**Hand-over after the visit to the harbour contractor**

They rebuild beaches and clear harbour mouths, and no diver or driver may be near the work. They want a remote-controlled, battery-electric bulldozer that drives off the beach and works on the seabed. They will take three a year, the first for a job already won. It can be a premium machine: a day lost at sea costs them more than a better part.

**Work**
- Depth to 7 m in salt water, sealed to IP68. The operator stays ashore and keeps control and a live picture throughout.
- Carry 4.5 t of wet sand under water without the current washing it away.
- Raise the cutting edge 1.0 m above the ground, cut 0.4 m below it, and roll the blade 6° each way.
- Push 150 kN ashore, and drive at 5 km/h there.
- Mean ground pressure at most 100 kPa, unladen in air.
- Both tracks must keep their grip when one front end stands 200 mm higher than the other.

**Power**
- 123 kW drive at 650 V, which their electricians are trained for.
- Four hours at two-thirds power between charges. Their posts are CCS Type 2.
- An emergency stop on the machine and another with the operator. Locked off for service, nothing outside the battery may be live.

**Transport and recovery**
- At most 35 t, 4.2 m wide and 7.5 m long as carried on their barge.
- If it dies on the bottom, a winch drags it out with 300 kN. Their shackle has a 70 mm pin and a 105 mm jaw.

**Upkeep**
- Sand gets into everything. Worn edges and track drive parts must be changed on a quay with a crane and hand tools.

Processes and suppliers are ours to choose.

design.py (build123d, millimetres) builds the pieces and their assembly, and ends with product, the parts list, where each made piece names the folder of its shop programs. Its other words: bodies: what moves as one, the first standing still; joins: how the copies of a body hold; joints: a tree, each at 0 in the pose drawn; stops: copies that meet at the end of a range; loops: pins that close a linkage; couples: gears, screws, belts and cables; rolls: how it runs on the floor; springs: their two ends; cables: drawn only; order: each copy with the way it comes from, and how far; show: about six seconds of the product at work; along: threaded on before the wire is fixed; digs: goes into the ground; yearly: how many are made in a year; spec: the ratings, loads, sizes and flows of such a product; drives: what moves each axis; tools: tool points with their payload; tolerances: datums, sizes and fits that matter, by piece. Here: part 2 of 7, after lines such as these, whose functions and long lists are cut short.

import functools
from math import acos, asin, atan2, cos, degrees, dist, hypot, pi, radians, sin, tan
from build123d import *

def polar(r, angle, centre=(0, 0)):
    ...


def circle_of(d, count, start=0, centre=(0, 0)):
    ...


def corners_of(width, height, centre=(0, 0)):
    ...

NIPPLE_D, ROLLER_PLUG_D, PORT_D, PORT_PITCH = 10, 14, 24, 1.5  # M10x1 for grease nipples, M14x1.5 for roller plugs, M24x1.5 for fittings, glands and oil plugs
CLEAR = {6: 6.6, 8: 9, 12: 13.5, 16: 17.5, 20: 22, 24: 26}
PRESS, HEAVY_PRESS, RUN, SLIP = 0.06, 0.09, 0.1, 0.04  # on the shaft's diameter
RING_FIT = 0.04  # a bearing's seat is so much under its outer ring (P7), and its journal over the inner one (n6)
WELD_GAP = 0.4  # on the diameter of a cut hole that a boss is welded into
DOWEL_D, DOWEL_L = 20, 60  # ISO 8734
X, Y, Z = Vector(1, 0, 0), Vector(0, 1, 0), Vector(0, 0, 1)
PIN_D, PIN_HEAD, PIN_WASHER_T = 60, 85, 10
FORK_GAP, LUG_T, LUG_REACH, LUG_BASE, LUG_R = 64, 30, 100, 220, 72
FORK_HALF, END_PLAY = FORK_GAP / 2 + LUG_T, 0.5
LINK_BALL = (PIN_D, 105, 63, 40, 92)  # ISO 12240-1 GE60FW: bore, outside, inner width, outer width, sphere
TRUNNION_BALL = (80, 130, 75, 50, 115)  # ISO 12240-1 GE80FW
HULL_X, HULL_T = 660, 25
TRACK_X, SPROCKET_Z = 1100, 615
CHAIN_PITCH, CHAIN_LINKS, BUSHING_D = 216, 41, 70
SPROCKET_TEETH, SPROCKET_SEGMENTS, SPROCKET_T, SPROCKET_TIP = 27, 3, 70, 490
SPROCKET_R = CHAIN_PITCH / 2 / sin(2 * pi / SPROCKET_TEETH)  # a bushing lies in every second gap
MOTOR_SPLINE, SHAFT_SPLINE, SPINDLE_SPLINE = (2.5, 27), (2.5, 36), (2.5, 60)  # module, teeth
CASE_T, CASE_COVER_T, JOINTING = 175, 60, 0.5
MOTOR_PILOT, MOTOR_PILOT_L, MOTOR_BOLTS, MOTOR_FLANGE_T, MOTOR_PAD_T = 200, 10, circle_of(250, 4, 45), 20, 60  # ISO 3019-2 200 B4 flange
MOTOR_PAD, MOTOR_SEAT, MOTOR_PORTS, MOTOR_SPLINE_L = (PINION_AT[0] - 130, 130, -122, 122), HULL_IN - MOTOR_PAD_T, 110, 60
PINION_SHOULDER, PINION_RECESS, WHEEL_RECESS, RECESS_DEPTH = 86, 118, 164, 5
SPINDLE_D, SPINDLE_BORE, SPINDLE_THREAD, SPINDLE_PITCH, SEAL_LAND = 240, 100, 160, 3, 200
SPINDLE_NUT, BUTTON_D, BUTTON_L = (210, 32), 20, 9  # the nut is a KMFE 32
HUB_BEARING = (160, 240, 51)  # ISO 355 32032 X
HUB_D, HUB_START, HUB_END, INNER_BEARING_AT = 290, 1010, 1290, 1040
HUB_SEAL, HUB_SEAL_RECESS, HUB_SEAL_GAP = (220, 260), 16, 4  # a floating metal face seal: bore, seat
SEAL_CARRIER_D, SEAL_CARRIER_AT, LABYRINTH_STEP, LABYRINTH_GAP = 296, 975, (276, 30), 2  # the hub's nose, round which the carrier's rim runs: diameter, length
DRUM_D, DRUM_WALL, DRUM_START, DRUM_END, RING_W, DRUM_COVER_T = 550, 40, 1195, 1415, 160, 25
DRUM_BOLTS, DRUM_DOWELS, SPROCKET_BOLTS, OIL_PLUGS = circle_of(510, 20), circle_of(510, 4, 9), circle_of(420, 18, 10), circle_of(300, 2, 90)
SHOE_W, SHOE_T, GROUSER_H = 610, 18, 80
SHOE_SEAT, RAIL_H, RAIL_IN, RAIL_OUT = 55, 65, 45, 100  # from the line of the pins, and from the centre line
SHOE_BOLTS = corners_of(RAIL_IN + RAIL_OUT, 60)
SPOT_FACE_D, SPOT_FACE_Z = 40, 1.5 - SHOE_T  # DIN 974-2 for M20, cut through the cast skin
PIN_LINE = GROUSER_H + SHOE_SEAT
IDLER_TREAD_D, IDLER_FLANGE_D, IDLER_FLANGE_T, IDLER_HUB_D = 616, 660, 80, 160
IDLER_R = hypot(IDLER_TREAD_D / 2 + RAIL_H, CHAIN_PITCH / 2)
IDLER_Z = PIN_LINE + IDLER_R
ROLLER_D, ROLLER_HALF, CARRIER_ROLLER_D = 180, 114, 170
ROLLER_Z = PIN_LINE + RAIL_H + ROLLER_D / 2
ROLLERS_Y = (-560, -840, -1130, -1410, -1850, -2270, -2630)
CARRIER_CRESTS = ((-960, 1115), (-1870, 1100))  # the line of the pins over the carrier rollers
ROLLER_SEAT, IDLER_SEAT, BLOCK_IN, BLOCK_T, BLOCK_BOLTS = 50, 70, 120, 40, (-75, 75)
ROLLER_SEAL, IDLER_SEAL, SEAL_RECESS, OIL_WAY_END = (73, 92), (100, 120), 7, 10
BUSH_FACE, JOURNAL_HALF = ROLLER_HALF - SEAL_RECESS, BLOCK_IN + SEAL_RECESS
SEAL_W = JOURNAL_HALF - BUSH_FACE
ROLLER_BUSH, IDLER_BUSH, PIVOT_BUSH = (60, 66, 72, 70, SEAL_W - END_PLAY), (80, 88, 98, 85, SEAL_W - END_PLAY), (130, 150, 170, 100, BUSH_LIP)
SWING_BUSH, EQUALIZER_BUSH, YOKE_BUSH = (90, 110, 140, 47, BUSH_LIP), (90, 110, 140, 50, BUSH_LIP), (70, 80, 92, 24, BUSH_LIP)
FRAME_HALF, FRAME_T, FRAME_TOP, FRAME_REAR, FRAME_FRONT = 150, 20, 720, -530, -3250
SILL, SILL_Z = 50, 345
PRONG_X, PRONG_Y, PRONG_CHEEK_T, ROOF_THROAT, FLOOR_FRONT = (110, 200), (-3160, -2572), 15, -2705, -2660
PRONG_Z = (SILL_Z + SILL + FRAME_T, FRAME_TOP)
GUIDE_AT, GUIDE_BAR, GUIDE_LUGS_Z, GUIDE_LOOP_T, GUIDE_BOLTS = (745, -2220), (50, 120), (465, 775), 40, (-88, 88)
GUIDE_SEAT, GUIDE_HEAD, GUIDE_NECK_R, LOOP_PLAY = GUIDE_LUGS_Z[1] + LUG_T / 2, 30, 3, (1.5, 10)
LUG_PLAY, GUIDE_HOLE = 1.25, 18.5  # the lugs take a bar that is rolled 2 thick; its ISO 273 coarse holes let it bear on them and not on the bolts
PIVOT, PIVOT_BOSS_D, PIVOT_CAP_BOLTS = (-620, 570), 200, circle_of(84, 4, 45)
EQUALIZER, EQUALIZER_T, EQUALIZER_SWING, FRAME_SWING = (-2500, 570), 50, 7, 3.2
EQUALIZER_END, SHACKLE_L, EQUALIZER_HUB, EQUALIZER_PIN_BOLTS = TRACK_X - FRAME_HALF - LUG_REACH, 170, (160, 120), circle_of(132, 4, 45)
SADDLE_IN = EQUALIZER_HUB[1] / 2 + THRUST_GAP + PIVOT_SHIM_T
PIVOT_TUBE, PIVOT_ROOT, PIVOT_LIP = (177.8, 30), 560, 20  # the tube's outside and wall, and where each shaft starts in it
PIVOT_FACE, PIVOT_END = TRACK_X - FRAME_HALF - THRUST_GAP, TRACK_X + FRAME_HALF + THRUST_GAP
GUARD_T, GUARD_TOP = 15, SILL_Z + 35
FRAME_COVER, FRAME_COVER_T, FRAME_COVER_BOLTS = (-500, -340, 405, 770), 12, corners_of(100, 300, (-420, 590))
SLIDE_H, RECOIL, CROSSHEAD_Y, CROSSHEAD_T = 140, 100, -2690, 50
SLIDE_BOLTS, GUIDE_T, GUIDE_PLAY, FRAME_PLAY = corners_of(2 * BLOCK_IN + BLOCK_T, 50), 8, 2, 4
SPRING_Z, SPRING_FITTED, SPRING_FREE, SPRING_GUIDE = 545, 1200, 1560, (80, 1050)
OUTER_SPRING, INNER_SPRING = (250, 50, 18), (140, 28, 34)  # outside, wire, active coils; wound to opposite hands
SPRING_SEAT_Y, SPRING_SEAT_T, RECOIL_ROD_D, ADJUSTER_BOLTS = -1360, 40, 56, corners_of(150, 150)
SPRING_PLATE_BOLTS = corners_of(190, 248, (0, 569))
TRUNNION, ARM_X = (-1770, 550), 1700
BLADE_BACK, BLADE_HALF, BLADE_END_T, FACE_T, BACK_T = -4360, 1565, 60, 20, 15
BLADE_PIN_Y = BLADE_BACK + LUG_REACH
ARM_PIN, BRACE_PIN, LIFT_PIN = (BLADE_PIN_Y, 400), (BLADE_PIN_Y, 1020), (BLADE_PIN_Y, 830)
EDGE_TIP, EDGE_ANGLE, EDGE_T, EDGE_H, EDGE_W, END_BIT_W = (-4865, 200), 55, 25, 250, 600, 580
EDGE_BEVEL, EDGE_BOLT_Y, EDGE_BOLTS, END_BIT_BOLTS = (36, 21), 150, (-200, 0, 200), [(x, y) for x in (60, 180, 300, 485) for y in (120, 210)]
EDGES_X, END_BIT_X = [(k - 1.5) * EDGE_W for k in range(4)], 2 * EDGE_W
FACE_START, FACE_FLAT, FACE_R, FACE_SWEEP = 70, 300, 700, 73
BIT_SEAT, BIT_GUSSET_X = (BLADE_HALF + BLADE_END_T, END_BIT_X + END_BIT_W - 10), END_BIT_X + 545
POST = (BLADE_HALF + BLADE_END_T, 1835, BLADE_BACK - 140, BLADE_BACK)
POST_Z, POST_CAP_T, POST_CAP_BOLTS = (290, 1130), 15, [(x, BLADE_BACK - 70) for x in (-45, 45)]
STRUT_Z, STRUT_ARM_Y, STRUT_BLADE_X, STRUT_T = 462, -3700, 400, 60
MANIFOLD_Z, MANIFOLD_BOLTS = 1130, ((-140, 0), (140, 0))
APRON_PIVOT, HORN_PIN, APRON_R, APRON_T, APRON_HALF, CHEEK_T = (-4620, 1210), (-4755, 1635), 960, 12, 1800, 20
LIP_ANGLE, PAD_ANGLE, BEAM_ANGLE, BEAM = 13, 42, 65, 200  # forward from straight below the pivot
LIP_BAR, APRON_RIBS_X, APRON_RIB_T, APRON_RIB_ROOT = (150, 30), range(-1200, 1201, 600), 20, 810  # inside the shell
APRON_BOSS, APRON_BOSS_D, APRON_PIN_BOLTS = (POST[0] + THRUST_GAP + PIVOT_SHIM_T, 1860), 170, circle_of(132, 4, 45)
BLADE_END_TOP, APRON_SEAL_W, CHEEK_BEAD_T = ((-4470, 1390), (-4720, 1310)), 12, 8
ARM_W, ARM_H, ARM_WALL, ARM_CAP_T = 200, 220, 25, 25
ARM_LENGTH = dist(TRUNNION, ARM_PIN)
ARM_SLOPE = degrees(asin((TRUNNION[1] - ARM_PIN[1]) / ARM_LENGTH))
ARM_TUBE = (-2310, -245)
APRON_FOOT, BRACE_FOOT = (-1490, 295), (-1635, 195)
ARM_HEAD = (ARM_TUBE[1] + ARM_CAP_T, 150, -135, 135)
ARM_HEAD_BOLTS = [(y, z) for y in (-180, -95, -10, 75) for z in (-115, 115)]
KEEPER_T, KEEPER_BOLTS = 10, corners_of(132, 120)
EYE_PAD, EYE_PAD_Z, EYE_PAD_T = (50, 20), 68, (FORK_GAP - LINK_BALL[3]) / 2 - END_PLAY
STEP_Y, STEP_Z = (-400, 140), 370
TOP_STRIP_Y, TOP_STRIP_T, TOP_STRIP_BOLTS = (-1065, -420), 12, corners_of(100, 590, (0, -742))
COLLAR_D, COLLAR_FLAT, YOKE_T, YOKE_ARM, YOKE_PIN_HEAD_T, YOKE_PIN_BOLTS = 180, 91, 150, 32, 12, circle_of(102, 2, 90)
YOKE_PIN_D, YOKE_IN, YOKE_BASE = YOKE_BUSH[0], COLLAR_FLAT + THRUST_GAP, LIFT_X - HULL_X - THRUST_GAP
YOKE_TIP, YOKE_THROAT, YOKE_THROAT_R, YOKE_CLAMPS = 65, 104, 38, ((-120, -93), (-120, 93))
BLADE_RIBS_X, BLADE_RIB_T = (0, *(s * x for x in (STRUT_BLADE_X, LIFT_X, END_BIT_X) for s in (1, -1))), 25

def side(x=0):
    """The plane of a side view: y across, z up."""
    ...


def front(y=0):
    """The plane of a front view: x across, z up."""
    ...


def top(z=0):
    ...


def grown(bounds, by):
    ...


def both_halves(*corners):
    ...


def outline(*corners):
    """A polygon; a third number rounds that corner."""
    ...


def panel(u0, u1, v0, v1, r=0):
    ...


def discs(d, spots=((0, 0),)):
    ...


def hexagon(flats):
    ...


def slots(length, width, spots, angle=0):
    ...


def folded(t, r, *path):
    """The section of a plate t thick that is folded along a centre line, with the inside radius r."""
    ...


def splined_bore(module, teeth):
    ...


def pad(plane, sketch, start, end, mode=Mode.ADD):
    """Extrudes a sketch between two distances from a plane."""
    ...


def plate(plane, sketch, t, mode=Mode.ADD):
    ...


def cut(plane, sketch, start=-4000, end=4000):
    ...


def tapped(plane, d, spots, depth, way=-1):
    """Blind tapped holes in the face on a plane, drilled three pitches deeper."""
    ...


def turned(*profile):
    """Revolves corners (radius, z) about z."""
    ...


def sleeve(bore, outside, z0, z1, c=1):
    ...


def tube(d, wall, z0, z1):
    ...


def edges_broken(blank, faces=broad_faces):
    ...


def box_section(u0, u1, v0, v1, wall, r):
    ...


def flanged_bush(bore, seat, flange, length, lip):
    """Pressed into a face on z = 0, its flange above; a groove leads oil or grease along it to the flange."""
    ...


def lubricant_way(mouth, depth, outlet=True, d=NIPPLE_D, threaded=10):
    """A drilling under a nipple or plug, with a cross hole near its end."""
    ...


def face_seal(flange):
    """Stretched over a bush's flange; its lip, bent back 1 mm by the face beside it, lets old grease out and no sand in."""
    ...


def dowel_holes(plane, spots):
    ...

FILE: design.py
def make_seal_carrier():
    """Pressed on the spindle with sealing compound. It holds the standing half of the face seal, and its rim makes a labyrinth with the hub's nose."""
    bore, r, mouth, face = SEAL_LAND / 2, SEAL_CARRIER_D / 2, HUB_SEAL[1] / 2, HUB_START - HUB_SEAL_GAP
    inside, floor, rim = LABYRINTH_STEP[0] / 2 + LABYRINTH_GAP, face - HUB_SEAL_RECESS, HUB_START + LABYRINTH_STEP[1] - LABYRINTH_GAP
    with BuildPart() as carrier:
        turned((bore + 1, SEAL_CARRIER_AT), (r - 2, SEAL_CARRIER_AT), (r, SEAL_CARRIER_AT + 2), (r, rim - 2), (r - 2, rim), (inside + 1, rim), (inside, rim - 1),
               (inside, face), (mouth + 1, face), (mouth, face - 1), (mouth, floor), (bore, floor), (bore, SEAL_CARRIER_AT + 1))
    return carrier.part


def make_hub_flange():
    seat = TRACK_X + SPROCKET_T / 2
    with BuildPart() as flange:
        pad(top(), discs(DRUM_D), seat, DRUM_START)
        cut(top(), discs(HUB_D))
        tapped(top(seat), 24, SPROCKET_BOLTS, 36, 1)
    return flange.part


def make_drum():
    with BuildPart() as drum:
        tube(DRUM_D, DRUM_WALL, DRUM_START, DRUM_END)
        tapped(top(DRUM_END), 16, DRUM_BOLTS, 42)
        dowel_holes(top(DRUM_END), DRUM_DOWELS)
    return drum.part


def make_drum_gasket():
    with BuildPart() as gasket:
        tube(DRUM_D, DRUM_WALL, 0, JOINTING)
        cut(top(), discs(CLEAR[16], DRUM_BOLTS))
        cut(top(), discs(DOWEL_D + 1, DRUM_DOWELS))
    return gasket.part


def make_drum_cover():
    with BuildPart() as cover:
        pad(top(), discs(DRUM_D), 0, DRUM_COVER_T)
        cut(top(), discs(CLEAR[16], DRUM_BOLTS))
        cut(top(), discs(PORT_D, OIL_PLUGS))
        cut(top(), discs(BUTTON_D), 0, BUTTON_L + 3)
    return cover.part


def make_oil_plug():
    with BuildPart() as plug:
        turned((0, -16), (12, -16), (12, 0), (17, 0), (17, 5), (0, 5))
        cut(top(), hexagon(12), -4, 5)
    return plug.part


def sprocket_outline(bore=HUB_D):
    seat, flank = BUSHING_D / 2 + 0.2, radians(25)
    root, reach, span = SPROCKET_R - seat / sin(flank), 112, 360 / SPROCKET_SEGMENTS
    gap, apex = outline((root, 0, seat), (root + reach, -reach * tan(flank)), (root + reach, reach * tan(flank))), polar(1, span / 2)
    sector = outline(apex, *(polar(2 * SPROCKET_TIP, angle, apex) for angle in (0, span / 2, span)))
    with BuildSketch() as rim:
        Circle(SPROCKET_TIP)
        Circle(bore / 2, mode=Mode.SUBTRACT)
        with PolarLocations(0, SPROCKET_TEETH):
            add(gap, mode=Mode.SUBTRACT)
        add(sector, mode=Mode.INTERSECT)
    return rim.sketch


def make_sprocket():
    """One of three bolt-on segments, parted in the roots of the teeth."""
    with BuildPart() as sprocket:
        plate(top(), sprocket_outline(), SPROCKET_T)
        cut(top(), discs(CLEAR[24], SPROCKET_BOLTS))
    return sprocket.part


def make_hub_bearing_cone():
    """The inner ring with its rollers; its back is on z = 0."""
    bore, _, wide = HUB_BEARING
    with BuildPart() as cone:
        turned((bore / 2, 0), (98, 0), (115.9, 13), (105.9, wide - 2), (92, wide), (bore / 2, wide))
    return cone.part


def make_hub_bearing_cup():
    r, wide = HUB_BEARING[1] / 2, HUB_BEARING[2]
    with BuildPart() as cup:
        turned((116, 13), (r, 13), (r, wide), (106, wide), (106, wide - 2))
    return cup.part


def make_hub_seal():
    return floating_seal(*HUB_SEAL, HUB_SEAL_RECESS, 2 * HUB_SEAL_RECESS + HUB_SEAL_GAP)


def make_travel_motor_case():
    """Its flange lies on z = 0, inside the hull."""
    pilot = MOTOR_PILOT / 2 - SLIP
    with BuildPart() as case:
        turned((0, -480), (80, -480), (90, -460), (90, -220), (102, -200), (102, 0), (pilot, 0), (pilot, MOTOR_PILOT_L - 1), (pilot - 1, MOTOR_PILOT_L), (0, MOTOR_PILOT_L))
        pad(top(), panel(-118, 118, -118, 118, 25), -MOTOR_FLANGE_T, 0)
        pad(top(), panel(0, MOTOR_PORTS, -65, 65, 10), -460, -250)  # port block with the counterbalance valve and speed pickup
        cut(top(), discs(100.2), -100, MOTOR_PILOT_L)
        cut(top(), discs(CLEAR[20], MOTOR_BOLTS), -MOTOR_FLANGE_T, 0)
    return case.part


def make_travel_motor_shaft():
    with BuildPart() as shaft:
        pad(top(), discs(100), -99.5, MOTOR_PILOT_L)
        cut(top(), splined_bore(*MOTOR_SPLINE), -MOTOR_SPLINE_L - END_PLAY, MOTOR_PILOT_L)
    return shaft.part


def make_thrust_button():
    """One at each end of the sun shaft, faced to suit."""
    r = (BUTTON_D + PRESS) / 2
    with BuildPart() as button:
        turned((0, -RECESS_DEPTH), (30, -RECESS_DEPTH), (30, 0), (r, 0), (r, BUTTON_L - 1), (r - 0.5, BUTTON_L), (0, BUTTON_L))
    return button.part


# ---------------------------------------------------------------- tracks and track frames


def track_pins(idler_y):
    """The chain's pins (y, z), from the back of the sprocket over the top, and one more, which should fall on the first."""
    wheels = [((0, SPROCKET_Z), SPROCKET_R), *((crest, 0) for crest in CARRIER_CRESTS), ((idler_y, IDLER_Z), IDLER_R), ((ROLLERS_Y[0] + CHAIN_PITCH, PIN_LINE), 0), ((0, SPROCKET_Z), SPROCKET_R)]
    leaves = [(degrees(atan2(b[1] - a[1], b[0] - a[0]) - acos((r - s) / dist(a, b)))) % 360 for (a, r), (b, s) in zip(wheels, wheels[1:])]
    path = [polar(r, start + (end - start) * k / 600, centre) for (centre, r), start, end in zip(wheels, [0] + leaves, leaves + [420]) for k in range(601 if r else 1)]
    pins = [path[0]]
    for a, b in zip(path, path[1:]):
        while dist(b, pins[-1]) >= CHAIN_PITCH:
            way, to_pin = (Vector(b) - Vector(a)).normalized(), Vector(pins[-1]) - Vector(a)
            along = to_pin.dot(way) + (CHAIN_PITCH**2 - to_pin.cross(way).length ** 2) ** 0.5
            pins.append((a[0] + way.X * along, a[1] + way.Y * along))
    return pins[: CHAIN_LINKS + 1]


def taut_idler(slack=-3000, tight=-3150):
    """Where the adjuster holds the idler so that the chain closes."""
    for _ in range(18):
        middle = (slack + tight) / 2
        slack, tight = (middle, tight) if track_pins(middle)[-1][1] > SPROCKET_Z else (slack, middle)
    return slack


IDLER_Y = taut_idler()
TRACK_PINS = track_pins(IDLER_Y)
# Each link's frame: y along the chain, z toward the rollers
LINK_PLACES = [Pos(0, (a[0] + b[0]) / 2, (a[1] + b[1]) / 2) * Rot(degrees(atan2(b[1] - a[1], b[0] - a[0])), 0, 0) for a, b in zip(TRACK_PINS, TRACK_PINS[1:])]


def carrier_height(y):
    """The height at which a carrier roller touches the rails above it."""
    links = [(a, b) for a, b in zip(TRACK_PINS, TRACK_PINS[1:]) if a[0] > y - 60 and b[0] < y + 60 and b[0] < a[0]]
    return min(a[1] + ((b[1] - a[1]) * (a[0] - y) - (RAIL_H + CARRIER_ROLLER_D / 2) * CHAIN_PITCH) / (a[0] - b[0]) for a, b in links)


def make_track_chain():
    half = CHAIN_PITCH / 2
    link = outline(*both_halves((60, -SHOE_SEAT), (half - 10, -38), (half - 10, 20), (half - 24, RAIL_H)))
    with BuildPart() as chain:
        with BuildSketch() as rails:
            with Locations(*[Pos(at.position.Y, at.position.Z) * Rot(0, 0, at.orientation.X) for at in LINK_PLACES]):
                add(link)
            with Locations(*TRACK_PINS[:-1]):
                Circle(48)
        pad(side(), rails.sketch, RAIL_IN, RAIL_OUT)
        pad(side(), rails.sketch, -RAIL_OUT, -RAIL_IN)
        plate(side(), discs(BUSHING_D, TRACK_PINS[:-1]), 2 * RAIL_OUT + 2)
        holes = top(-SHOE_SEAT) * discs(20, SHOE_BOLTS)
        extrude([face for at in LINK_PLACES for face in (at * holes).faces()], 40, mode=Mode.SUBTRACT)
    return chain.part


def shoe_casting():
    """A single-grouser shoe; its seat is on z = 0."""
    half, lean = CHAIN_PITCH / 2 - 3, GROUSER_H * tan(radians(2))
    with BuildPart() as shoe:
        plate(side(), outline((half, 0), (-half, 0), (1 - half, -SHOE_T, 4), (-96, -SHOE_T, 4), (-88, -GROUSER_H, 4), (-70, -GROUSER_H, 4), (-62, -SHOE_T, 10), (half - 2, -SHOE_T, 8)), SHOE_W)
        pad(front(), outline(*both_halves((SHOE_W / 2 - lean, -GROUSER_H), (SHOE_W / 2, 0))), -half, half, Mode.INTERSECT)
    return shoe.part


def make_track_shoe():
    with BuildPart() as shoe:
        add(shoe_casting())
        cut(top(), discs(CLEAR[20], SHOE_BOLTS))
        cut(top(), discs(SPOT_FACE_D, SHOE_BOLTS), -SHOE_T, SPOT_FACE_Z)
    return shoe.part


def make_frame_side():
    low = SILL_Z + SILL
    with BuildPart() as wall:
        plate(side(), outline((-330, low), (-330, FRAME_TOP + 60, 20), (-500, FRAME_TOP + 60, 20), (FRAME_REAR + 10, FRAME_TOP), (PRONG_Y[0] - 25, FRAME_TOP, 50), (FRAME_FRONT, 640), (FRAME_FRONT, low)), FRAME_T)
        cut(side(), panel(-3300, CROSSHEAD_Y + RECOIL, IDLER_Z - SLIDE_H / 2, IDLER_Z + SLIDE_H / 2))
        cut(side(), panel(CROSSHEAD_Y, CROSSHEAD_Y + RECOIL + 20, IDLER_Z - 45, IDLER_Z + 45, 10))  # room for the slide's bolts
        cut(side(), discs(FRAME_T + 2, [(CROSSHEAD_Y + RECOIL - 5, IDLER_Z + s * (SLIDE_H / 2 + 3)) for s in (1, -1)]))  # corner reliefs
        cut(side(), discs(PIVOT_BOSS_D + WELD_GAP, [PIVOT]))
        cut(side(), discs(16, FRAME_COVER_BOLTS))
    return wall.part


def make_frame_end_cover():
    """A renewable plate on the frame's end, beside the sprocket."""
    with BuildPart() as cover:
        plate(side(), panel(*FRAME_COVER, 20), FRAME_COVER_T)
        cut(side(), discs(CLEAR[16], FRAME_COVER_BOLTS))
    return cover.part


def make_frame_sill():
    with BuildPart() as sill:
        plate(side(), panel(FRAME_FRONT, -330, SILL_Z, SILL_Z + SILL), SILL)
        tapped(top(SILL_Z), 16, [(0, y + off) for y in ROLLERS_Y for off in BLOCK_BOLTS], 35, 1)
    return sill.part


def make_frame_floor():
    with BuildPart() as floor:
        pad(top(403), panel(FRAME_T - FRAME_HALF, FRAME_HALF - FRAME_T, FLOOR_FRONT, FRAME_REAR), 0, 12)
        cut(top(), discs(40, [(0, y) for y in (-1000, -1600, -2450)]))  # drains
    return floor.part


def make_frame_roof():
    (inner, outer), (nose, root) = PRONG_X, PRONG_Y
    with BuildPart() as roof:
        pad(top(FRAME_TOP), outline(*both_halves((inner, ROOF_THROAT, 40), (inner, nose), (outer, nose), (outer, root), (FRAME_HALF, root + 220, 300), (FRAME_HALF, FRAME_REAR))), 0, FRAME_T)
        cut(top(), slots(110, 70, [(0, CROSSHEAD_Y + 75)]))  # for the grease gun
        cut(top(), slots(220, 110, [(0, SPRING_SEAT_Y + 160)]))  # for the spring plate's bolts
    return roof.part


def make_prong_rib():
    """Lies on the sill, in line with the frame's floor; its tail is narrowed to pass the shackle."""
    outer, (nose, root) = PRONG_X[1], PRONG_Y
    with BuildPart() as rib:
        plate(top(), outline((FRAME_HALF, FRAME_FRONT), (outer - 30, FRAME_FRONT), (outer, nose), (outer, root), (outer - 25, root + 10), (outer - 25, root + 42), (FRAME_HALF, root + 42)), FRAME_T)
    return rib.part


def make_prong_cheek():
    """Ties the upper prong to the lower across the idler's slot."""
    half = (PRONG_Z[1] - PRONG_Z[0]) / 2
    with BuildPart() as cheek:
        pad(side(PRONG_X[1]), panel(*PRONG_Y, -half, half), -PRONG_CHEEK_T, 0)
        cut(side(), slots(150, 60, [(IDLER_Y, 0)], 90))  # for the idler's oil plug
        cut(side(), discs(50, [(PRONG_Y[1] - 70, s * (half - 45)) for s in (1, -1)]))  # for hosing out sand
    return cheek.part


def make_prong_web():
    """Closes the box at its root."""
    half = (PRONG_Z[1] - PRONG_Z[0]) / 2
    with BuildPart() as web:
        pad(front(PRONG_Y[1]), panel(FRAME_HALF, PRONG_X[1] - PRONG_CHEEK_T, -half, half), 0, PRONG_CHEEK_T)
    return web.part


def guide_window(across, along):
    """Round the guide bar, with so much play on each side, and with relieved corners."""
    x, y = GUIDE_BAR[0] / 2 + across, GUIDE_BAR[1] / 2 + along
    cut(top(), panel(-x, x, -y, y))
    cut(top(), discs(12, corners_of(2 * x - 4, 2 * y - 4)))


def make_guide_lug():
    """One stands in line with the belly and one with the rack's ledge; the hull is toward -x."""
    root = HULL_X - GUIDE_AT[0]
    with BuildPart() as lug:
        plate(top(), outline((root, -150), (80, -110, 40), (80, 110, 40), (root, 150)), LUG_T)
        guide_window(LUG_PLAY, GUIDE_NECK_R + END_PLAY)
        cut(top(), discs(16, [(0, y) for y in GUIDE_BOLTS]))
    return lug.part


def make_guide_loop():
    """Set true to the hull's lugs and welded to the frame's inner wall, toward +x. A peak push on one corner of the blade puts 96 kN on it."""
    root = TRACK_X - FRAME_HALF - GUIDE_AT[0]
    with BuildPart() as loop:
        plate(top(), outline((root, -130), (root, 130), (-65, 110, 40), (-65, -110, 40)), GUIDE_LOOP_T)
        guide_window(*LOOP_PLAY)
    return loop.part


def make_guide_bar():
    """The wearing part: it is dropped through lugs and loop, and hangs by its head."""
    half, foot = GUIDE_BAR[1] / 2, GUIDE_LUGS_Z[0] - LUG_T - GUIDE_SEAT
    with BuildPart() as bar:
        plate(side(), outline(*both_halves((half - 6, foot), (half, foot + 12), (half, 0, GUIDE_NECK_R), (112, 0), (112, GUIDE_HEAD, 8))), GUIDE_BAR[0])
        cut(top(), discs(GUIDE_HOLE, [(0, y) for y in GUIDE_BOLTS]))
    return bar.part


def make_spring_seat():
    with BuildPart() as seat:
        pad(front(SPRING_SEAT_Y + SPRING_SEAT_T), panel(FRAME_T - FRAME_HALF, FRAME_HALF - FRAME_T, 415, FRAME_TOP), -SPRING_SEAT_T, 0)
        cut(front(), discs(110, [(0, SPRING_Z)]))  # the recoil nut passes
        cut(front(), discs(CLEAR[16], SPRING_PLATE_BOLTS))
    return seat.part


def make_spring_plate():
    """A bench press drives it down the tie rod until the nut goes on, so that the spring enters the frame preloaded."""
    half = FRAME_HALF - FRAME_T - FRAME_PLAY
    with BuildPart() as end:
        pad(front(SPRING_SEAT_Y), panel(-half, half, 415 + FRAME_PLAY, FRAME_TOP - FRAME_PLAY, 20), -SPRING_SEAT_T, 0)
        cut(front(), discs(RECOIL_ROD_D + 6, [(0, SPRING_Z)]))
        cut(front(), discs(16, SPRING_PLATE_BOLTS))
    return end.part


def make_frame_boss():
    with BuildPart() as boss:
        sleeve(PIVOT_BUSH[1], PIVOT_BOSS_D, -FRAME_HALF, FRAME_HALF)
    return boss.part


def make_pivot_bush():
    return flanged_bush(*PIVOT_BUSH)


def make_pivot_shaft():
    """A stub that is chilled and set into the pivot tube; the frame's bushes are greased through it."""
    seat, r, mouth = (PIVOT_BUSH[0] + HEAVY_PRESS) / 2, (PIVOT_BUSH[0] - RUN) / 2, PIVOT_FACE - PIVOT_LIP
    with BuildPart() as shaft:
        turned((0, PIVOT_ROOT), (seat - 1, PIVOT_ROOT), (seat, PIVOT_ROOT + 4), (seat, mouth), (r, mouth + 2), (r, PIVOT_END - 6), (r - 2, PIVOT_END), (0, PIVOT_END))
        tapped(top(PIVOT_END), 16, PIVOT_CAP_BOLTS, 30)
        lubricant_way(top(PIVOT_END), PIVOT_BUSH[3] + 20)
    return shaft.part


def make_pivot_cap():
    with BuildPart() as cap:
        pad(top(), discs(220), 0, 15)
        cut(top(), discs(CLEAR[16], PIVOT_CAP_BOLTS))
        cut(top(), discs(30))  # shelters the grease nipple
    return cap.part


def make_rear_roller_guard():
    with BuildPart() as guard:
        plate(side(), outline((-60, 150, 15), (-330, GUARD_TOP), (-960, GUARD_TOP), (-925, 120, 30), (-300, 120, 100)), GUARD_T)
        cut(side(), slots(110, 50, [(y, 220) for y in (-420, -700)], 90))
    return guard.part


def make_front_roller_guard():
    with BuildPart() as guard:
        plate(side(), outline((-1490, 120, 30), (-1510, GUARD_TOP), (-3050, GUARD_TOP), (-2850, 120, 60)), GUARD_T)
        cut(side(), slots(110, 50, [(y, 220) for y in (-1650, -2060, -2470)], 90))
    return guard.part


def make_trunnion_pad():
    with BuildPart() as doubler:
        plate(side(), panel(-210, 210, -145, 145, 40), 40)
        cut(side(), discs(200 + WELD_GAP))
    return doubler.part


def make_trunnion():
    """From the frame's side on z = 0 out to the push arm's ball."""
    middle, half, r = ARM_X - TRACK_X - FRAME_HALF, (TRUNNION_BALL[2] + END_PLAY) / 2, (TRUNNION_BALL[0] - RUN) / 2
    with BuildPart() as stub:
        turned((0, 0), (100, 0), (100, 180), (65, middle - 70), (47, middle - half), (r, middle - half), (r, middle + half - 2), (r - 1, middle + half), (0, middle + half))
        tapped(top(middle + half), 20, [(0, 0)], 40)
    return stub.part


def sealed_shell(bush, seal, *tread):
    """Bored for two bushes, with a seal's recess at each end; the tread is half of the outside, as (z, radius)."""
    bore, recess = bush[1] / 2, seal[1] / 2
    with BuildPart() as shell:
        turned(*((r, z) for z, r in both_halves((BUSH_FACE - 0.5, bore), (BUSH_FACE, bore + 0.5), (BUSH_FACE, recess), (ROLLER_HALF - 1, recess), (ROLLER_HALF, recess + 0.5), *tread)))
    return shell.part


def make_track_roller():
    flange = ROLLER_D / 2 + 18
    return sealed_shell(ROLLER_BUSH, ROLLER_SEAL, (ROLLER_HALF, flange - 3), (ROLLER_HALF - 3, flange), (RAIL_OUT + 3, flange), (RAIL_OUT + 3, ROLLER_D / 2))


def make_carrier_roller():
    return sealed_shell(ROLLER_BUSH, ROLLER_SEAL, (ROLLER_HALF, 60), (RAIL_OUT, CARRIER_ROLLER_D / 2 - 5), (RAIL_OUT - 5, CARRIER_ROLLER_D / 2))


def make_roller_bush():
    return flanged_bush(*ROLLER_BUSH)

def floating_seal(bore, seat, recess=SEAL_RECESS, wide=SEAL_W):
    """Half of a seal: a lapped iron ring, which its rubber ring holds in the recess and presses on its mate."""
    a, b = bore / 2, (seat + PRESS) / 2
    with BuildPart() as seal:
        turned((a, 0), (b - 1, 0), (b, 1), (b, recess - 1), (b - 2, recess), (b - 2, wide / 2), (a, wide / 2))
    return seal.part


def make_roller_seal():
    return floating_seal(*ROLLER_SEAL)


def make_idler_seal():
    return floating_seal(*IDLER_SEAL)


def stepped_shaft(journal, seat, start, end):
    a, b = (journal - RUN) / 2, (seat + PRESS) / 2
    middle = [(r, -z) for z, r in both_halves((JOURNAL_HALF, b), (JOURNAL_HALF, a - 1), (JOURNAL_HALF - 2, a))]
    turned((0, start), (b - 1, start), (b, start + 3), *middle, (b, end - 3), (b - 1, end), (0, end))


def axle(journal, seat):
    """Its seats are pressed in with sealing compound; the oil is filled through its outer end."""
    end = BLOCK_IN + BLOCK_T
    with BuildPart() as shaft:
        stepped_shaft(journal, seat, -end, end)
        lubricant_way(top(end), end - OIL_WAY_END, d=ROLLER_PLUG_D, threaded=15)
    return shaft.part


def make_roller_shaft():
    return axle(ROLLER_BUSH[0], ROLLER_SEAT)


def make_idler_shaft():
    return axle(IDLER_BUSH[0], IDLER_SEAT)


def make_roller_block():
    high = SILL_Z - ROLLER_Z
    with BuildPart() as block:
        plate(side(), outline(*both_halves((54, -54, 50), (54, high - 35, 4), (100, high - 35), (100, high))), BLOCK_T)
        cut(side(), discs(ROLLER_SEAT))
        cut(side(-BLOCK_T / 2), discs(ROLLER_SEAL[1]), 0, SEAL_RECESS)
        cut(top(), discs(CLEAR[16], [(0, y) for y in BLOCK_BOLTS]))
    return block.part


def make_carrier_post():
    with BuildPart() as post:
        plate(side(), outline(*both_halves((110, -340), (55, 60, 55))), BLOCK_T)
        cut(side(), discs(ROLLER_SEAT))
    return post.part


def make_carrier_shaft():
    """The bolt in its outer end, set in sealant, is also its oil plug."""
    start = -FRAME_HALF - BLOCK_T
    with BuildPart() as shaft:
        stepped_shaft(ROLLER_BUSH[0], ROLLER_SEAT, start, FRAME_HALF)
        tapped(top(start), 16, [(0, 0)], 35, 1)
        lubricant_way(top(FRAME_HALF), FRAME_HALF - OIL_WAY_END, d=16, threaded=35)
    return shaft.part


def make_carrier_collar():
    a, recess = ROLLER_SEAT / 2, ROLLER_SEAL[1] / 2
    with BuildPart() as collar:
        turned((recess + 0.5, BLOCK_IN), (54, BLOCK_IN), (54, FRAME_HALF - 8), (46, FRAME_HALF), (a + 1, FRAME_HALF), (a, FRAME_HALF - 1), (a, JOURNAL_HALF + 1), (a + 1, JOURNAL_HALF),
               (recess, JOURNAL_HALF), (recess, BLOCK_IN + 1))
    return collar.part


def make_idler_disc():
    with BuildPart() as disc:
        plate(top(), discs(IDLER_FLANGE_D), IDLER_FLANGE_T)
        cut(top(), discs(IDLER_HUB_D + WELD_GAP))
        cut(top(), discs(90, circle_of(330, 6)))
    return disc.part


def make_idler_rim():
    with BuildPart() as rim:
        tube(IDLER_TREAD_D, 45, IDLER_FLANGE_T / 2, RAIL_OUT)
    return rim.part


def make_idler_hub():
    return sealed_shell(IDLER_BUSH, IDLER_SEAL, (ROLLER_HALF, IDLER_HUB_D / 2 - 1), (ROLLER_HALF - 1, IDLER_HUB_D / 2))


def make_idler_bush():
    return flanged_bush(*IDLER_BUSH)


def make_idler_slide():
    half = SLIDE_H / 2 - 0.5
    with BuildPart() as slide:
        plate(side(), outline((IDLER_Y - 90, -half, 20), (CROSSHEAD_Y - CROSSHEAD_T, -half), (CROSSHEAD_Y - CROSSHEAD_T, half), (IDLER_Y - 90, half, 20)), BLOCK_T)
        cut(side(), discs(IDLER_SEAT, [(IDLER_Y, 0)]))
        cut(side(-BLOCK_T / 2), discs(IDLER_SEAL[1], [(IDLER_Y, 0)]), 0, SEAL_RECESS)
        tapped(front(CROSSHEAD_Y - CROSSHEAD_T), 16, [(0, z) for _, z in SLIDE_BOLTS[:2]], 35, 1)
    return slide.part


def make_slide_guide():
    """Stands on a slide, and runs inside the frame's wall."""
    with BuildPart() as guide:
        plate(side(), panel(-60, 340, -15, 15), GUIDE_T)
    return guide.part


def make_crosshead():
    inner, outer, half = FRAME_HALF - FRAME_T - FRAME_PLAY, BLOCK_IN + BLOCK_T, SLIDE_H / 2 - 0.5
    with BuildPart() as head:
        pad(front(CROSSHEAD_Y), outline(*both_halves((inner, 420), (inner, IDLER_Z - half), (outer, IDLER_Z - half), (outer, IDLER_Z + half), (inner, IDLER_Z + half), (inner, 660))), 0, CROSSHEAD_T)
        cut(front(), discs(16, [(x, SPRING_Z + z) for x, z in ADJUSTER_BOLTS]))
        cut(front(), discs(CLEAR[16], [(x, IDLER_Z + z) for x, z in SLIDE_BOLTS]))
    return head.part


def make_track_adjuster():
    """A grease cylinder with the spring's front seat and its tie rod; z runs back from the crosshead."""
    seat, end = SPRING_SEAT_Y - SPRING_FITTED - CROSSHEAD_Y, SPRING_SEAT_Y + SPRING_SEAT_T + 60 - CROSSHEAD_Y
    flange, guide, neck, rod = OUTER_SPRING[0] / 2, SPRING_GUIDE[0] / 2, seat + SPRING_GUIDE[1], RECOIL_ROD_D / 2
    with BuildPart() as adjuster:
        pad(top(), panel(-95, 95, -95, 95, 15), 0, 15)
        turned((0, 15), (60, 15), (60, seat - 25), (flange, seat - 25), (flange, seat), (guide, seat), (guide, neck), (rod, neck + 20), (rod, end), (0, end))
        cut(top(), discs(CLEAR[16], ADJUSTER_BOLTS), 0, 15)
        pad(front(), discs(18, [(0, 70)]), 0, 85)  # grease valve
    return adjuster.part


def make_recoil_nut():
    with BuildPart() as nut:
        pad(top(), hexagon(85), 0, 45)
        cut(top(), discs(RECOIL_ROD_D))
    return nut.part


def make_recoil_spring():
    with BuildPart() as spring:
        tube(*OUTER_SPRING[:2], 0, SPRING_FITTED)
    return spring.part


def make_inner_recoil_spring():
    with BuildPart() as spring:
        tube(*INNER_SPRING[:2], 0, SPRING_FITTED)
    return spring.part


def make_equalizer_bar():
    end = EQUALIZER_END + 80
    with BuildPart() as bar:
        plate(front(), outline(*both_halves((110, -130, 300), (610, -65), (720, -65), (790, -80), (end, -80, 75), (end, 80, 75), (790, 80), (720, 65), (610, 65), (110, 130, 300))), EQUALIZER_T)
        cut(front(), discs(EQUALIZER_HUB[0] + WELD_GAP))
        cut(front(), discs(LINK_BALL[1] - RING_FIT, [(s * EQUALIZER_END, 0) for s in (1, -1)]))
    return bar.part


def make_equalizer_hub():
    with BuildPart() as hub:
        sleeve(EQUALIZER_BUSH[1], EQUALIZER_HUB[0], -EQUALIZER_HUB[1] / 2, EQUALIZER_HUB[1] / 2)
    return hub.part


def make_equalizer_bush():
    return flanged_bush(*EQUALIZER_BUSH)


def make_equalizer_pin():
    """Its flange is bolted to the front saddle; both bushes are greased through it."""
    r, seat = (EQUALIZER_BUSH[0] - RUN) / 2, SADDLE_IN + LUG_T
    with BuildPart() as pin:
        turned((0, -seat - 4), (r - 2, -seat - 4), (r, -seat), (r, seat), (80, seat), (80, seat + 12), (0, seat + 12))
        cut(top(), discs(CLEAR[12], EQUALIZER_PIN_BOLTS))
        lubricant_way(top(seat + 12), seat + 18)
    return pin.part


def make_shackle_plate():
    """A pair stands between a ball in the equalizer's end and one on the track frame, since the two swing in crossed planes."""
    with BuildPart() as link:
        plate(front(), slots(SHACKLE_L + 120, 120, [(0, -SHACKLE_L / 2)], 90), LUG_T)
        cut(front(), discs(PIN_D, [(0, 0), (0, -SHACKLE_L)]))
    return link.part


def make_shackle_bracket():
    """Stepped to lie on the roller guard, the sill and the frame's wall, which are toward +x."""
    z, sill = EQUALIZER[1] - SHACKLE_L, TRACK_X - EQUALIZER_END - BLOCK_IN - (BLOCK_T + SILL) / 2
    with BuildPart() as bracket:
        plate(front(), outline((-80, z - 80, 70), (sill - GUARD_T, z - 115), (sill - GUARD_T, GUARD_TOP), (sill, GUARD_TOP), (sill, SILL_Z + SILL), (LUG_REACH, SILL_Z + SILL),
                               (LUG_REACH, z + 135), (45, z + 80, 60), (-80, z + 80, 70)), EQUALIZER_T)
        cut(front(), discs(8, [(sill - GUARD_T, GUARD_TOP), (sill, SILL_Z + SILL)]))  # corner reliefs
        cut(front(), discs(LINK_BALL[1] - RING_FIT, [(0, z)]))
    return bracket.part


# ---------------------------------------------------------------- push arms, blade, apron and cylinders


EDGE_PLANE = Plane((0, *EDGE_TIP), x_dir=X, z_dir=(0, -sin(radians(EDGE_ANGLE)), cos(radians(EDGE_ANGLE))))
ARM_PLACE = Pos(0, *TRUNNION) * Rot(ARM_SLOPE, 0, 0)
BRACE_LENGTH = ((ARM_PLACE * Pos(0, *BRACE_FOOT)).position - Vector(0, *BRACE_PIN)).length
STRUT_ENDS = ((ARM_X - ARM_W / 2 - LUG_REACH, STRUT_ARM_Y), (STRUT_BLADE_X, BLADE_PIN_Y))


def on_edge(up, behind):
    """A place up the slope of the cutting edge and behind its face."""
    return polar(behind, EDGE_ANGLE - 90, polar(up, EDGE_ANGLE, EDGE_TIP))


def on_apron(r, angle, ahead=0):
    return polar(ahead, 180 - angle, polar(r, 270 - angle, APRON_PIVOT))


FACE_CENTRE = on_edge(FACE_FLAT, EDGE_T + FACE_T / 2 - FACE_R)
HEEL_UP, HEEL_L, LIP_BACK = FACE_FLAT - 15, 130, EDGE_T + FACE_T
HEEL = on_edge(HEEL_UP, LIP_BACK + HEEL_L)


def heel_corner(hand):
    """Where the blade back's lowest fold would meet, on its upper (1) or lower (-1) face."""
    return on_edge(HEEL_UP + hand * BACK_T / 2, LIP_BACK + HEEL_L - hand * BACK_T / 2 * tan(radians(45 - EDGE_ANGLE / 2)))


def make_arm_tube():
    with BuildPart() as beam:
        pad(front(), box_section(-ARM_W / 2, ARM_W / 2, -ARM_H / 2, ARM_H / 2, ARM_WALL, ARM_WALL), -ARM_TUBE[1], -ARM_TUBE[0])
        cut(top(), discs(12, TOP_STRIP_BOLTS), 0, ARM_H)
    return beam.part


def make_arm_cap():
    with BuildPart() as cap:
        plate(front(), panel(-ARM_W / 2, ARM_W / 2, -ARM_H / 2 - 15, ARM_H / 2 + 15, 12), ARM_CAP_T)
        cut(front(), discs(26, [(x, -70) for x in (-50, 50)]))  # the arm floods and drains
    return cap.part


def arm_head():
    y0, y1, z0, z1 = ARM_HEAD
    return outline((y0, z0), (y1, z0, 70), (y1, z1, 70), (y0, z1))


def make_arm_head():
    with BuildPart() as head:
        plate(side(), arm_head(), TRUNNION_BALL[3])
        cut(side(), discs(TRUNNION_BALL[1] - RING_FIT))
        cut(side(), discs(16, KEEPER_BOLTS))
    return head.part


def make_trunnion_hood():
    with BuildPart() as hood:
        plate(side(), arm_head(), 50)
        cut(side(), panel(-180, 105, -95, 95, 60))
        cut(side(), discs(12, ARM_HEAD_BOLTS))
    return hood.part


def make_trunnion_cover():
    with BuildPart() as cover:
        plate(side(), arm_head(), 10)
        cut(side(), discs(CLEAR[12], ARM_HEAD_BOLTS))
    return cover.part


def arm_eye(t, bore):
    root = ARM_LENGTH + ARM_TUBE[0] - ARM_CAP_T
    with BuildPart() as eye:
        plate(side(), outline((-82, -76, 78), (root, -110), (root, 110), (-82, 76, 78)), t)
        cut(side(), discs(bore))
    return eye.part


def make_arm_eye():
    return arm_eye(LINK_BALL[3], LINK_BALL[1] - RING_FIT)


def eye_pad_outline():
    return panel(-EYE_PAD[0] / 2, EYE_PAD[0] / 2, -EYE_PAD[1] / 2, EYE_PAD[1] / 2, 6)


def make_eye_pad():
    """Four of these, ground to suit, fill the fork above and below the right arm's ball: the arm rolls with the blade, and is free to sway by a degree."""
    with BuildPart() as rocker:
        pad(top(), eye_pad_outline(), 0, EYE_PAD_T)
    return rocker.part


def make_fixed_arm_eye():
    """The left arm's eye is shimmed in its fork, and carries the blade's side load."""
    return arm_eye(STRUT_T, PIN_D)


def make_race_keeper():
    with BuildPart() as keeper:
        pad(top(), panel(-100, 100, -92, 92, 60), 0, KEEPER_T)
        cut(top(), discs(TRUNNION_BALL[1] - 7))
        cut(top(), discs(CLEAR[16], KEEPER_BOLTS))
    return keeper.part


def make_arm_bracket():
    with BuildPart() as bracket:
        plate(side(), outline((-1070, ARM_H / 2), (-1535, 415, 62), (-1580, 272, 40), (-1712, 255, 60), (-1730, ARM_H / 2)), LUG_T)
        cut(side(), discs(PIN_D, [APRON_FOOT, BRACE_FOOT]))
    return bracket.part


def make_arm_step():
    y0, y1 = STEP_Y
    with BuildPart() as step:
        plate(side(), folded(12, 36, (y0, ARM_H / 2), (y0, STEP_Z), (y1 - 70, STEP_Z), (y1 - 70, ARM_HEAD[3])), 130)
        cut(top(STEP_Z), slots(70, 22, [(0, y) for y in range(y0 + 115, y1 - 180, 60)]), -10, 10)
    return step.part


def make_arm_wear_strip():
    with BuildPart() as strip:
        plate(side(), outline((-1080, -20), (-1120, -80), (-1800, -80), (-1900, -20)), 12)
    return strip.part


def make_arm_top_strip():
    """Takes the wear of the spoil that falls off the track."""
    with BuildPart() as strip:
        pad(top(ARM_H / 2), panel(-72, 72, *TOP_STRIP_Y, 12), 0, TOP_STRIP_T)
        cut(top(), discs(CLEAR[12], TOP_STRIP_BOLTS))
    return strip.part


def make_arm_guard():
    with BuildPart() as guard:
        pad(front(), folded(5, 10, (-62, ARM_H / 2), (-62, ARM_H / 2 + 60), (62, ARM_H / 2 + 60), (62, ARM_H / 2)), 1950, 2280)
        cut(side(), discs(18, [(-2230, ARM_H / 2 + 22)]))
    return guard.part


def make_brace_bar():
    with BuildPart() as bar:
        pad(top(), discs(100), 120, BRACE_LENGTH - 120)
    return bar.part


def make_brace_eye():
    with BuildPart() as eye:
        plate(side(), outline(*both_halves((65, -70, 55), (65, 25), (42, 120))), STRUT_T)
        cut(side(), discs(PIN_D))
        cut(front(), discs(16), -70, 0)
    return eye.part


def make_diagonal_strut():
    length = dist(*STRUT_ENDS)
    with BuildPart() as strut:
        plate(top(), panel(-65, length + 65, -65, 65, 50), STRUT_T)
        cut(top(), discs(PIN_D, [(0, 0), (length, 0)]))
        cut(front(), discs(16, [(0, 0), (length, 0)]), -65, 0)
    return strut.part


def edge_bolt_spots():
    return [(centre + x, EDGE_BOLT_Y) for centre in EDGES_X for x in EDGE_BOLTS] + [(s * (END_BIT_X + x), y) for s in (1, -1) for x, y in END_BIT_BOLTS]


def blade_face_blank():
    with BuildPart() as face:
        with BuildSketch() as section:
            with BuildLine():
                arcs = [CenterArc(FACE_CENTRE, FACE_R + off, EDGE_ANGLE - 90, FACE_SWEEP) for off in (-FACE_T / 2, FACE_T / 2)]
                Polyline(arcs[0] @ 0, on_edge(FACE_START, EDGE_T), on_edge(FACE_START, EDGE_T + FACE_T), arcs[1] @ 0)
                Line(arcs[0] @ 1, arcs[1] @ 1)
            make_face()
        plate(side(), section.sketch, 2 * BLADE_HALF)
        cut(EDGE_PLANE, discs(CLEAR[20], edge_bolt_spots()), -60, 0)
    return face.part


def long_edges(blank):
    """The narrow faces along the blade's top and foot."""
    return [face for face in blank.faces().filter_by(GeomType.PLANE) if abs(face.area - 2 * BLADE_HALF * FACE_T) < 1]


def make_blade_face():
    return edges_broken(blade_face_blank(), long_edges)


def make_blade_crown():
    angle, y = EDGE_ANGLE - 90 + FACE_SWEEP - 2, BLADE_BACK - BACK_T / 2
    start = polar(FACE_R + FACE_T / 2, angle, FACE_CENTRE)
    with BuildPart() as crown:
        plate(side(), folded(BACK_T, 45, start, polar(225, angle, start), (y, 1230), (y, 1080)), 2 * BLADE_HALF)
        cut(front(y), discs(12, [(x, MANIFOLD_Z) for x, _ in MANIFOLD_BOLTS]), -20, 20)
    return crown.part


def make_hose_manifold():
    with BuildPart() as block:
        pad(top(), panel(-160, 160, -40, 40, 10), 0, 10)
        pad(top(), panel(-120, 120, -40, 40, 4), 10, 75)
        cut(top(), discs(CLEAR[12], MANIFOLD_BOLTS))
    return block.part


def make_blade_back():
    y = BLADE_BACK - BACK_T / 2
    with BuildPart() as back:
        plate(side(), folded(BACK_T, 45, on_edge(HEEL_UP, LIP_BACK), HEEL, (y, HEEL[1]), (y, 1080)), 2 * BLADE_HALF)
        cut(front(y), discs(40, [(x, z) for x in range(-1400, 1401, 400) for z in (520, 1020)]), -20, 20)  # each cell floods and drains
    return back.part


def make_blade_rib():
    """Fills the box between face and back, over a lip gusset."""
    back, heel, toe = BLADE_BACK - BACK_T, heel_corner(1), on_edge(HEEL_UP + BACK_T / 2, LIP_BACK + 15)
    with BuildPart() as rib:
        plate(side(), outline(toe, (*heel, 45), (back - 50, heel[1]), (back, heel[1] + 50), (back, 1190), (-4700, 1190), (-4700, toe[1] + 90)), BLADE_RIB_T)
        cut(side(), discs(2 * FACE_R + FACE_T, [FACE_CENTRE]))
    return rib.part


def make_lip_gusset():
    """Backs the lip that carries the cutting edge, between its bolts, and runs on under the box as a skid."""
    heel, end = heel_corner(-1), BLADE_BACK - 70
    with BuildPart() as gusset:
        plate(side(), outline(on_edge(FACE_START + 10, LIP_BACK), on_edge(FACE_START + 18, LIP_BACK + 20), (end, heel[1] - 30, 15), (end, heel[1]), (*heel, 45 + BACK_T),
                              on_edge(HEEL_UP - BACK_T / 2, LIP_BACK + 15), on_edge(HEEL_UP - BACK_T / 2 - 15, LIP_BACK)), BLADE_RIB_T)
    return gusset.part


def apron_nipple():
    """On the top edge of a blade end, over its bush."""
    a, b = (Vector(0, *corner) for corner in BLADE_END_TOP)
    along = (b - a).normalized()
    return Plane(a + along * (Vector(0, *APRON_PIVOT) - a).dot(along), x_dir=X, z_dir=along.cross(X))


def make_blade_end():
    """Its shoulder takes the push along the end bit."""
    with BuildPart() as end:
        plate(side(), outline((BLADE_BACK, 300), (BLADE_BACK, 1240), (*BLADE_END_TOP[0], 50), (*BLADE_END_TOP[1], 80), (-4740, 1150, 80), (-4620, 850, 400), (-4700, 470),
                              on_edge(EDGE_H + END_PLAY, 0), on_edge(EDGE_H + END_PLAY, EDGE_T + 2), on_edge(FACE_START, EDGE_T + 2), on_edge(FACE_START, 75)), BLADE_END_T)
        cut(side(), discs(SWING_BUSH[1], [APRON_PIVOT]))
        lubricant_way(apron_nipple(), 100, outlet=False)
    return end.part


def make_blade_post():
    half = (POST[1] - POST[0]) / 2
    with BuildPart() as post:
        pad(top(), box_section(-half, half, *POST[2:], 20, 20), *POST_Z)
    return post.part


def make_post_cap():
    half = (POST[1] - POST[0]) / 2
    with BuildPart() as cap:
        pad(top(POST_Z[1]), panel(*grown((-half, half, *POST[2:]), -5), 10), 0, POST_CAP_T)
        cut(top(), discs(12, POST_CAP_BOLTS))
    return cap.part


def make_blade_wing():
    with BuildPart() as wing:
        plate(side(), outline((BLADE_BACK + 10, 330, 20), (BLADE_BACK + 10, 1225, 40), (-4450, 1365, 20), (-4500, 1365), (-4500, 1000), (-4610, 380), (-4590, 270, 20)), 20)
    return wing.part


def make_spill_fin():
    with BuildPart() as fin:
        plate(front(), outline((0, 1100), (0, 1540, 12), (-420, 1330), (-420, 1100)), 20)
    return fin.part


def make_fin_gusset():
    with BuildPart() as gusset:
        plate(side(), outline((0, 1110), (130, 1260, 20), (0, 1510)), 20)
    return gusset.part


def wear_edge(x0, x1, bolts):
    with BuildPart() as edge:
        pad(side(), outline((0, 0), (0, EDGE_BEVEL[1] - EDGE_T), (EDGE_BEVEL[0], -EDGE_T), (EDGE_H, -EDGE_T), (EDGE_H, 0)), x0 + 1, x1 - 1)
        with Locations(*bolts):
            CounterSinkHole(CLEAR[20] / 2, 19, counter_sink_angle=90)
    return edge.part


def make_cutting_edge():
    return wear_edge(-EDGE_W / 2, EDGE_W / 2, [(x, EDGE_BOLT_Y) for x in EDGE_BOLTS])


def make_left_end_bit():
    return wear_edge(0, END_BIT_W, END_BIT_BOLTS)


def make_right_end_bit():
    return wear_edge(-END_BIT_W, 0, [(-x, y) for x, y in END_BIT_BOLTS])


def make_bit_seat():
    """Carries the blade's lip on beyond its end plate, under the end bit's outer bolts."""
    with BuildPart() as seat:
        plate(top(), panel(*BIT_SEAT, FACE_START, EDGE_H), FACE_T)
        cut(top(), discs(CLEAR[20], [(END_BIT_X + x, y) for x, y in END_BIT_BOLTS]))
    return seat.part


def make_bit_gusset():
    """Props the seat's outer edge against the blade's post."""
    with BuildPart() as gusset:
        plate(side(), outline(on_edge(FACE_START + 10, LIP_BACK), on_edge(FACE_START + 18, LIP_BACK + 20), (POST[2], POST_Z[0] + 10), (POST[2], POST_Z[0] + 190), on_edge(EDGE_H - 10, LIP_BACK)), BLADE_RIB_T)
    return gusset.part


def make_swing_bush():
    with BuildPart() as bush:
        add(flanged_bush(*SWING_BUSH))
        cut(side(), discs(9, [(0, -BLADE_END_T / 2)]), 0, 100)  # from the nipple into the groove
    return bush.part


def make_swing_seal():
    return face_seal(SWING_BUSH[2])


def make_apron_pin_seal():
    with BuildPart() as seal:
        sleeve(SWING_BUSH[0] - 2, SWING_BUSH[1] + 0.3, 0, APRON_SEAL_W)
    return seal.part


def make_apron_shell():
    with BuildPart() as shell:
        with BuildSketch() as section:
            with BuildLine():
                arcs = [CenterArc(APRON_PIVOT, r, 270 - BEAM_ANGLE, BEAM_ANGLE - LIP_ANGLE) for r in (APRON_R - APRON_T, APRON_R)]
                Line(arcs[0] @ 0, arcs[1] @ 0)
                Line(arcs[0] @ 1, arcs[1] @ 1)
            make_face()
        plate(side(), section.sketch, 2 * APRON_HALF)
    return shell.part


LIP_BAR_ANGLE = LIP_ANGLE + degrees(asin(LIP_BAR[0] / 2 / (APRON_R - APRON_T)))
LIP_BAR_R = (APRON_R - APRON_T) * cos(radians(LIP_BAR_ANGLE - LIP_ANGLE))


def make_apron_lip():
    """A flat bar inside the shell's edge, which spreads a trapped stone's load over the ribs."""
    with BuildPart() as lip:
        pad(top(), panel(-APRON_HALF, APRON_HALF, -LIP_BAR[0] / 2, LIP_BAR[0] / 2), 0, LIP_BAR[1])
    return lip.part


def make_apron_rib():
    """Runs from the lip bar along the shell to the beam."""
    half, face = LIP_BAR[0] / 2, LIP_BAR_R - LIP_BAR[1]
    on_lip = lambda r, ahead: on_apron(r, LIP_BAR_ANGLE, ahead)
    with BuildPart() as rib:
        plate(side(), outline(on_lip(face - 25, 30 - half), on_lip(face, 15 - half), on_lip(face, half), on_lip(APRON_R + 150, half), on_apron(APRON_R + 150, BEAM_ANGLE), on_apron(APRON_RIB_ROOT, BEAM_ANGLE)), APRON_RIB_T)
        plate(side(), discs(2 * (APRON_R - APRON_T), [APRON_PIVOT]), 2 * APRON_RIB_T, Mode.INTERSECT)
    return rib.part


def make_apron_beam():
    with BuildPart() as beam:
        plate(side(), box_section(-BEAM / 2, BEAM / 2, -BEAM / 2, BEAM / 2, 10, 25), 2 * APRON_HALF)
        cut(top(), discs(25, [(x, 0) for x in (-1400, 0, 1400)]), 0, BEAM)  # the beam floods and drains
    return beam.part


def cheek_blank():
    heel, shoulder = on_apron(APRON_R + 10, LIP_ANGLE), on_apron(APRON_R + 30, BEAM_ANGLE)
    with BuildPart() as cheek:
        with BuildSketch() as bow:
            with BuildLine():
                ThreePointArc(heel, on_apron(APRON_R + 12, (LIP_ANGLE + BEAM_ANGLE) / 2), shoulder)
                Line(shoulder, heel)
            make_face()
        plate(side(), outline(heel, (-4710, 265, 40), (-4640, 385), (-4525, 1005), (-4508, 1250, 200), (-4595, 1530), (-4880, 1350), (-4945, 1225),
                              on_apron(APRON_R + 30, BEAM_ANGLE, BEAM + 8) + (30,), shoulder), CHEEK_T)
        plate(side(), bow.sketch, CHEEK_T)
        cut(side(), discs(APRON_BOSS_D + WELD_GAP, [APRON_PIVOT]))
    return cheek.part


def make_apron_cheek():
    return edges_broken(cheek_blank())


def cheek_rib_blank():
    """A V of flat ribs that runs from the pivot boss down the cheek and forward to the beam."""
    with BuildPart() as rib:
        plate(side(), outline((-4515, 1330, 100), (-4730, 1320, 100), (-4790, 1245), (-5560, 965, 30), (-5500, 830, 30), (-4750, 1110, 30), (-4665, 1050, 30),
                              (-4775, 480, 30), (-4665, 440, 30), (-4545, 1010)), 15)
        cut(side(), discs(APRON_BOSS_D + WELD_GAP, [APRON_PIVOT]))
        cut(side(), discs(22, [(-4615 - 20 * k, 960 - 105 * k) for k in range(5)]))  # plug welds
    return rib.part


def make_cheek_rib():
    return edges_broken(cheek_rib_blank())


def make_cheek_pad():
    with BuildPart() as wear:
        plate(side(), outline(*(on_apron(APRON_R + r, PAD_ANGLE, ahead) + (10,) for r, ahead in ((-5, -75), (-5, 75), (-85, 75), (-85, -75)))), 15)
    return wear.part


def make_cheek_bead():
    """A narrow rib from the crotch of the V down to the pad."""
    with BuildPart() as bead:
        plate(side(), slots(640, 20, [on_apron(550, PAD_ANGLE)], 90 - PAD_ANGLE), CHEEK_BEAD_T)
    return bead.part


def make_apron_horn():
    seat = APRON_R + 25 - BEAM
    with BuildPart() as horn:
        plate(side(), outline((-4490, 1090, 100), (-4530, 1330, 100), (-4680, 1720, 70), (-4815, 1720, 70), (-4945, 1225, 40),
                              on_apron(seat, BEAM_ANGLE, BEAM - 25), on_apron(seat, BEAM_ANGLE, 25), (-4780, 1090, 100)), LUG_T)
        cut(side(), discs(APRON_BOSS_D + WELD_GAP, [APRON_PIVOT]))
        cut(side(), discs(PIN_D, [HORN_PIN]))
    return horn.part


def make_horn_web():
    with BuildPart() as web:
        plate(side(), folded(10, 30, (-4850, 1540), (-4936, 1216), (-5370, 1032)), FORK_GAP)
    return web.part


def make_cheek_cap():
    """Closes the gap between the outer horn and the cheek."""
    with BuildPart() as cap:
        plate(side(), folded(10, 30, (-4625, 1500), (-4873, 1343), (-4936, 1216), (-5370, 1032)), APRON_HALF - ARM_X - FORK_HALF)
    return cap.part


def make_apron_boss():
    with BuildPart() as boss:
        sleeve(SWING_BUSH[0], APRON_BOSS_D, *APRON_BOSS)
        tapped(top(APRON_BOSS[1]), 12, APRON_PIN_BOLTS, 20)
    return boss.part


def make_apron_pin():
    r, seat = (SWING_BUSH[0] - RUN) / 2, APRON_BOSS[1]
    with BuildPart() as pin:
        turned((0, BLADE_HALF + 1), (r - 1.5, BLADE_HALF + 1), (r, BLADE_HALF + 4), (r, seat), (80, seat), (80, seat + 10), (45, seat + 10), (40, seat + 22), (0, seat + 22))
        cut(top(), discs(CLEAR[12], APRON_PIN_BOLTS))
    return pin.part


def yoke_fork(stock=0):
    inner, outer = YOKE_IN - stock, YOKE_IN + YOKE_ARM
    return outline((-YOKE_BASE, -outer, 50), (YOKE_TIP, -outer), (YOKE_TIP, -inner), (-YOKE_THROAT, -inner, YOKE_THROAT_R),
                   (-YOKE_THROAT, inner, YOKE_THROAT_R), (YOKE_TIP, inner), (YOKE_TIP, outer), (-YOKE_BASE, outer, 50))


YOKE_STEM = Plane((-YOKE_BASE, 0, 0), x_dir=Z, z_dir=-X)
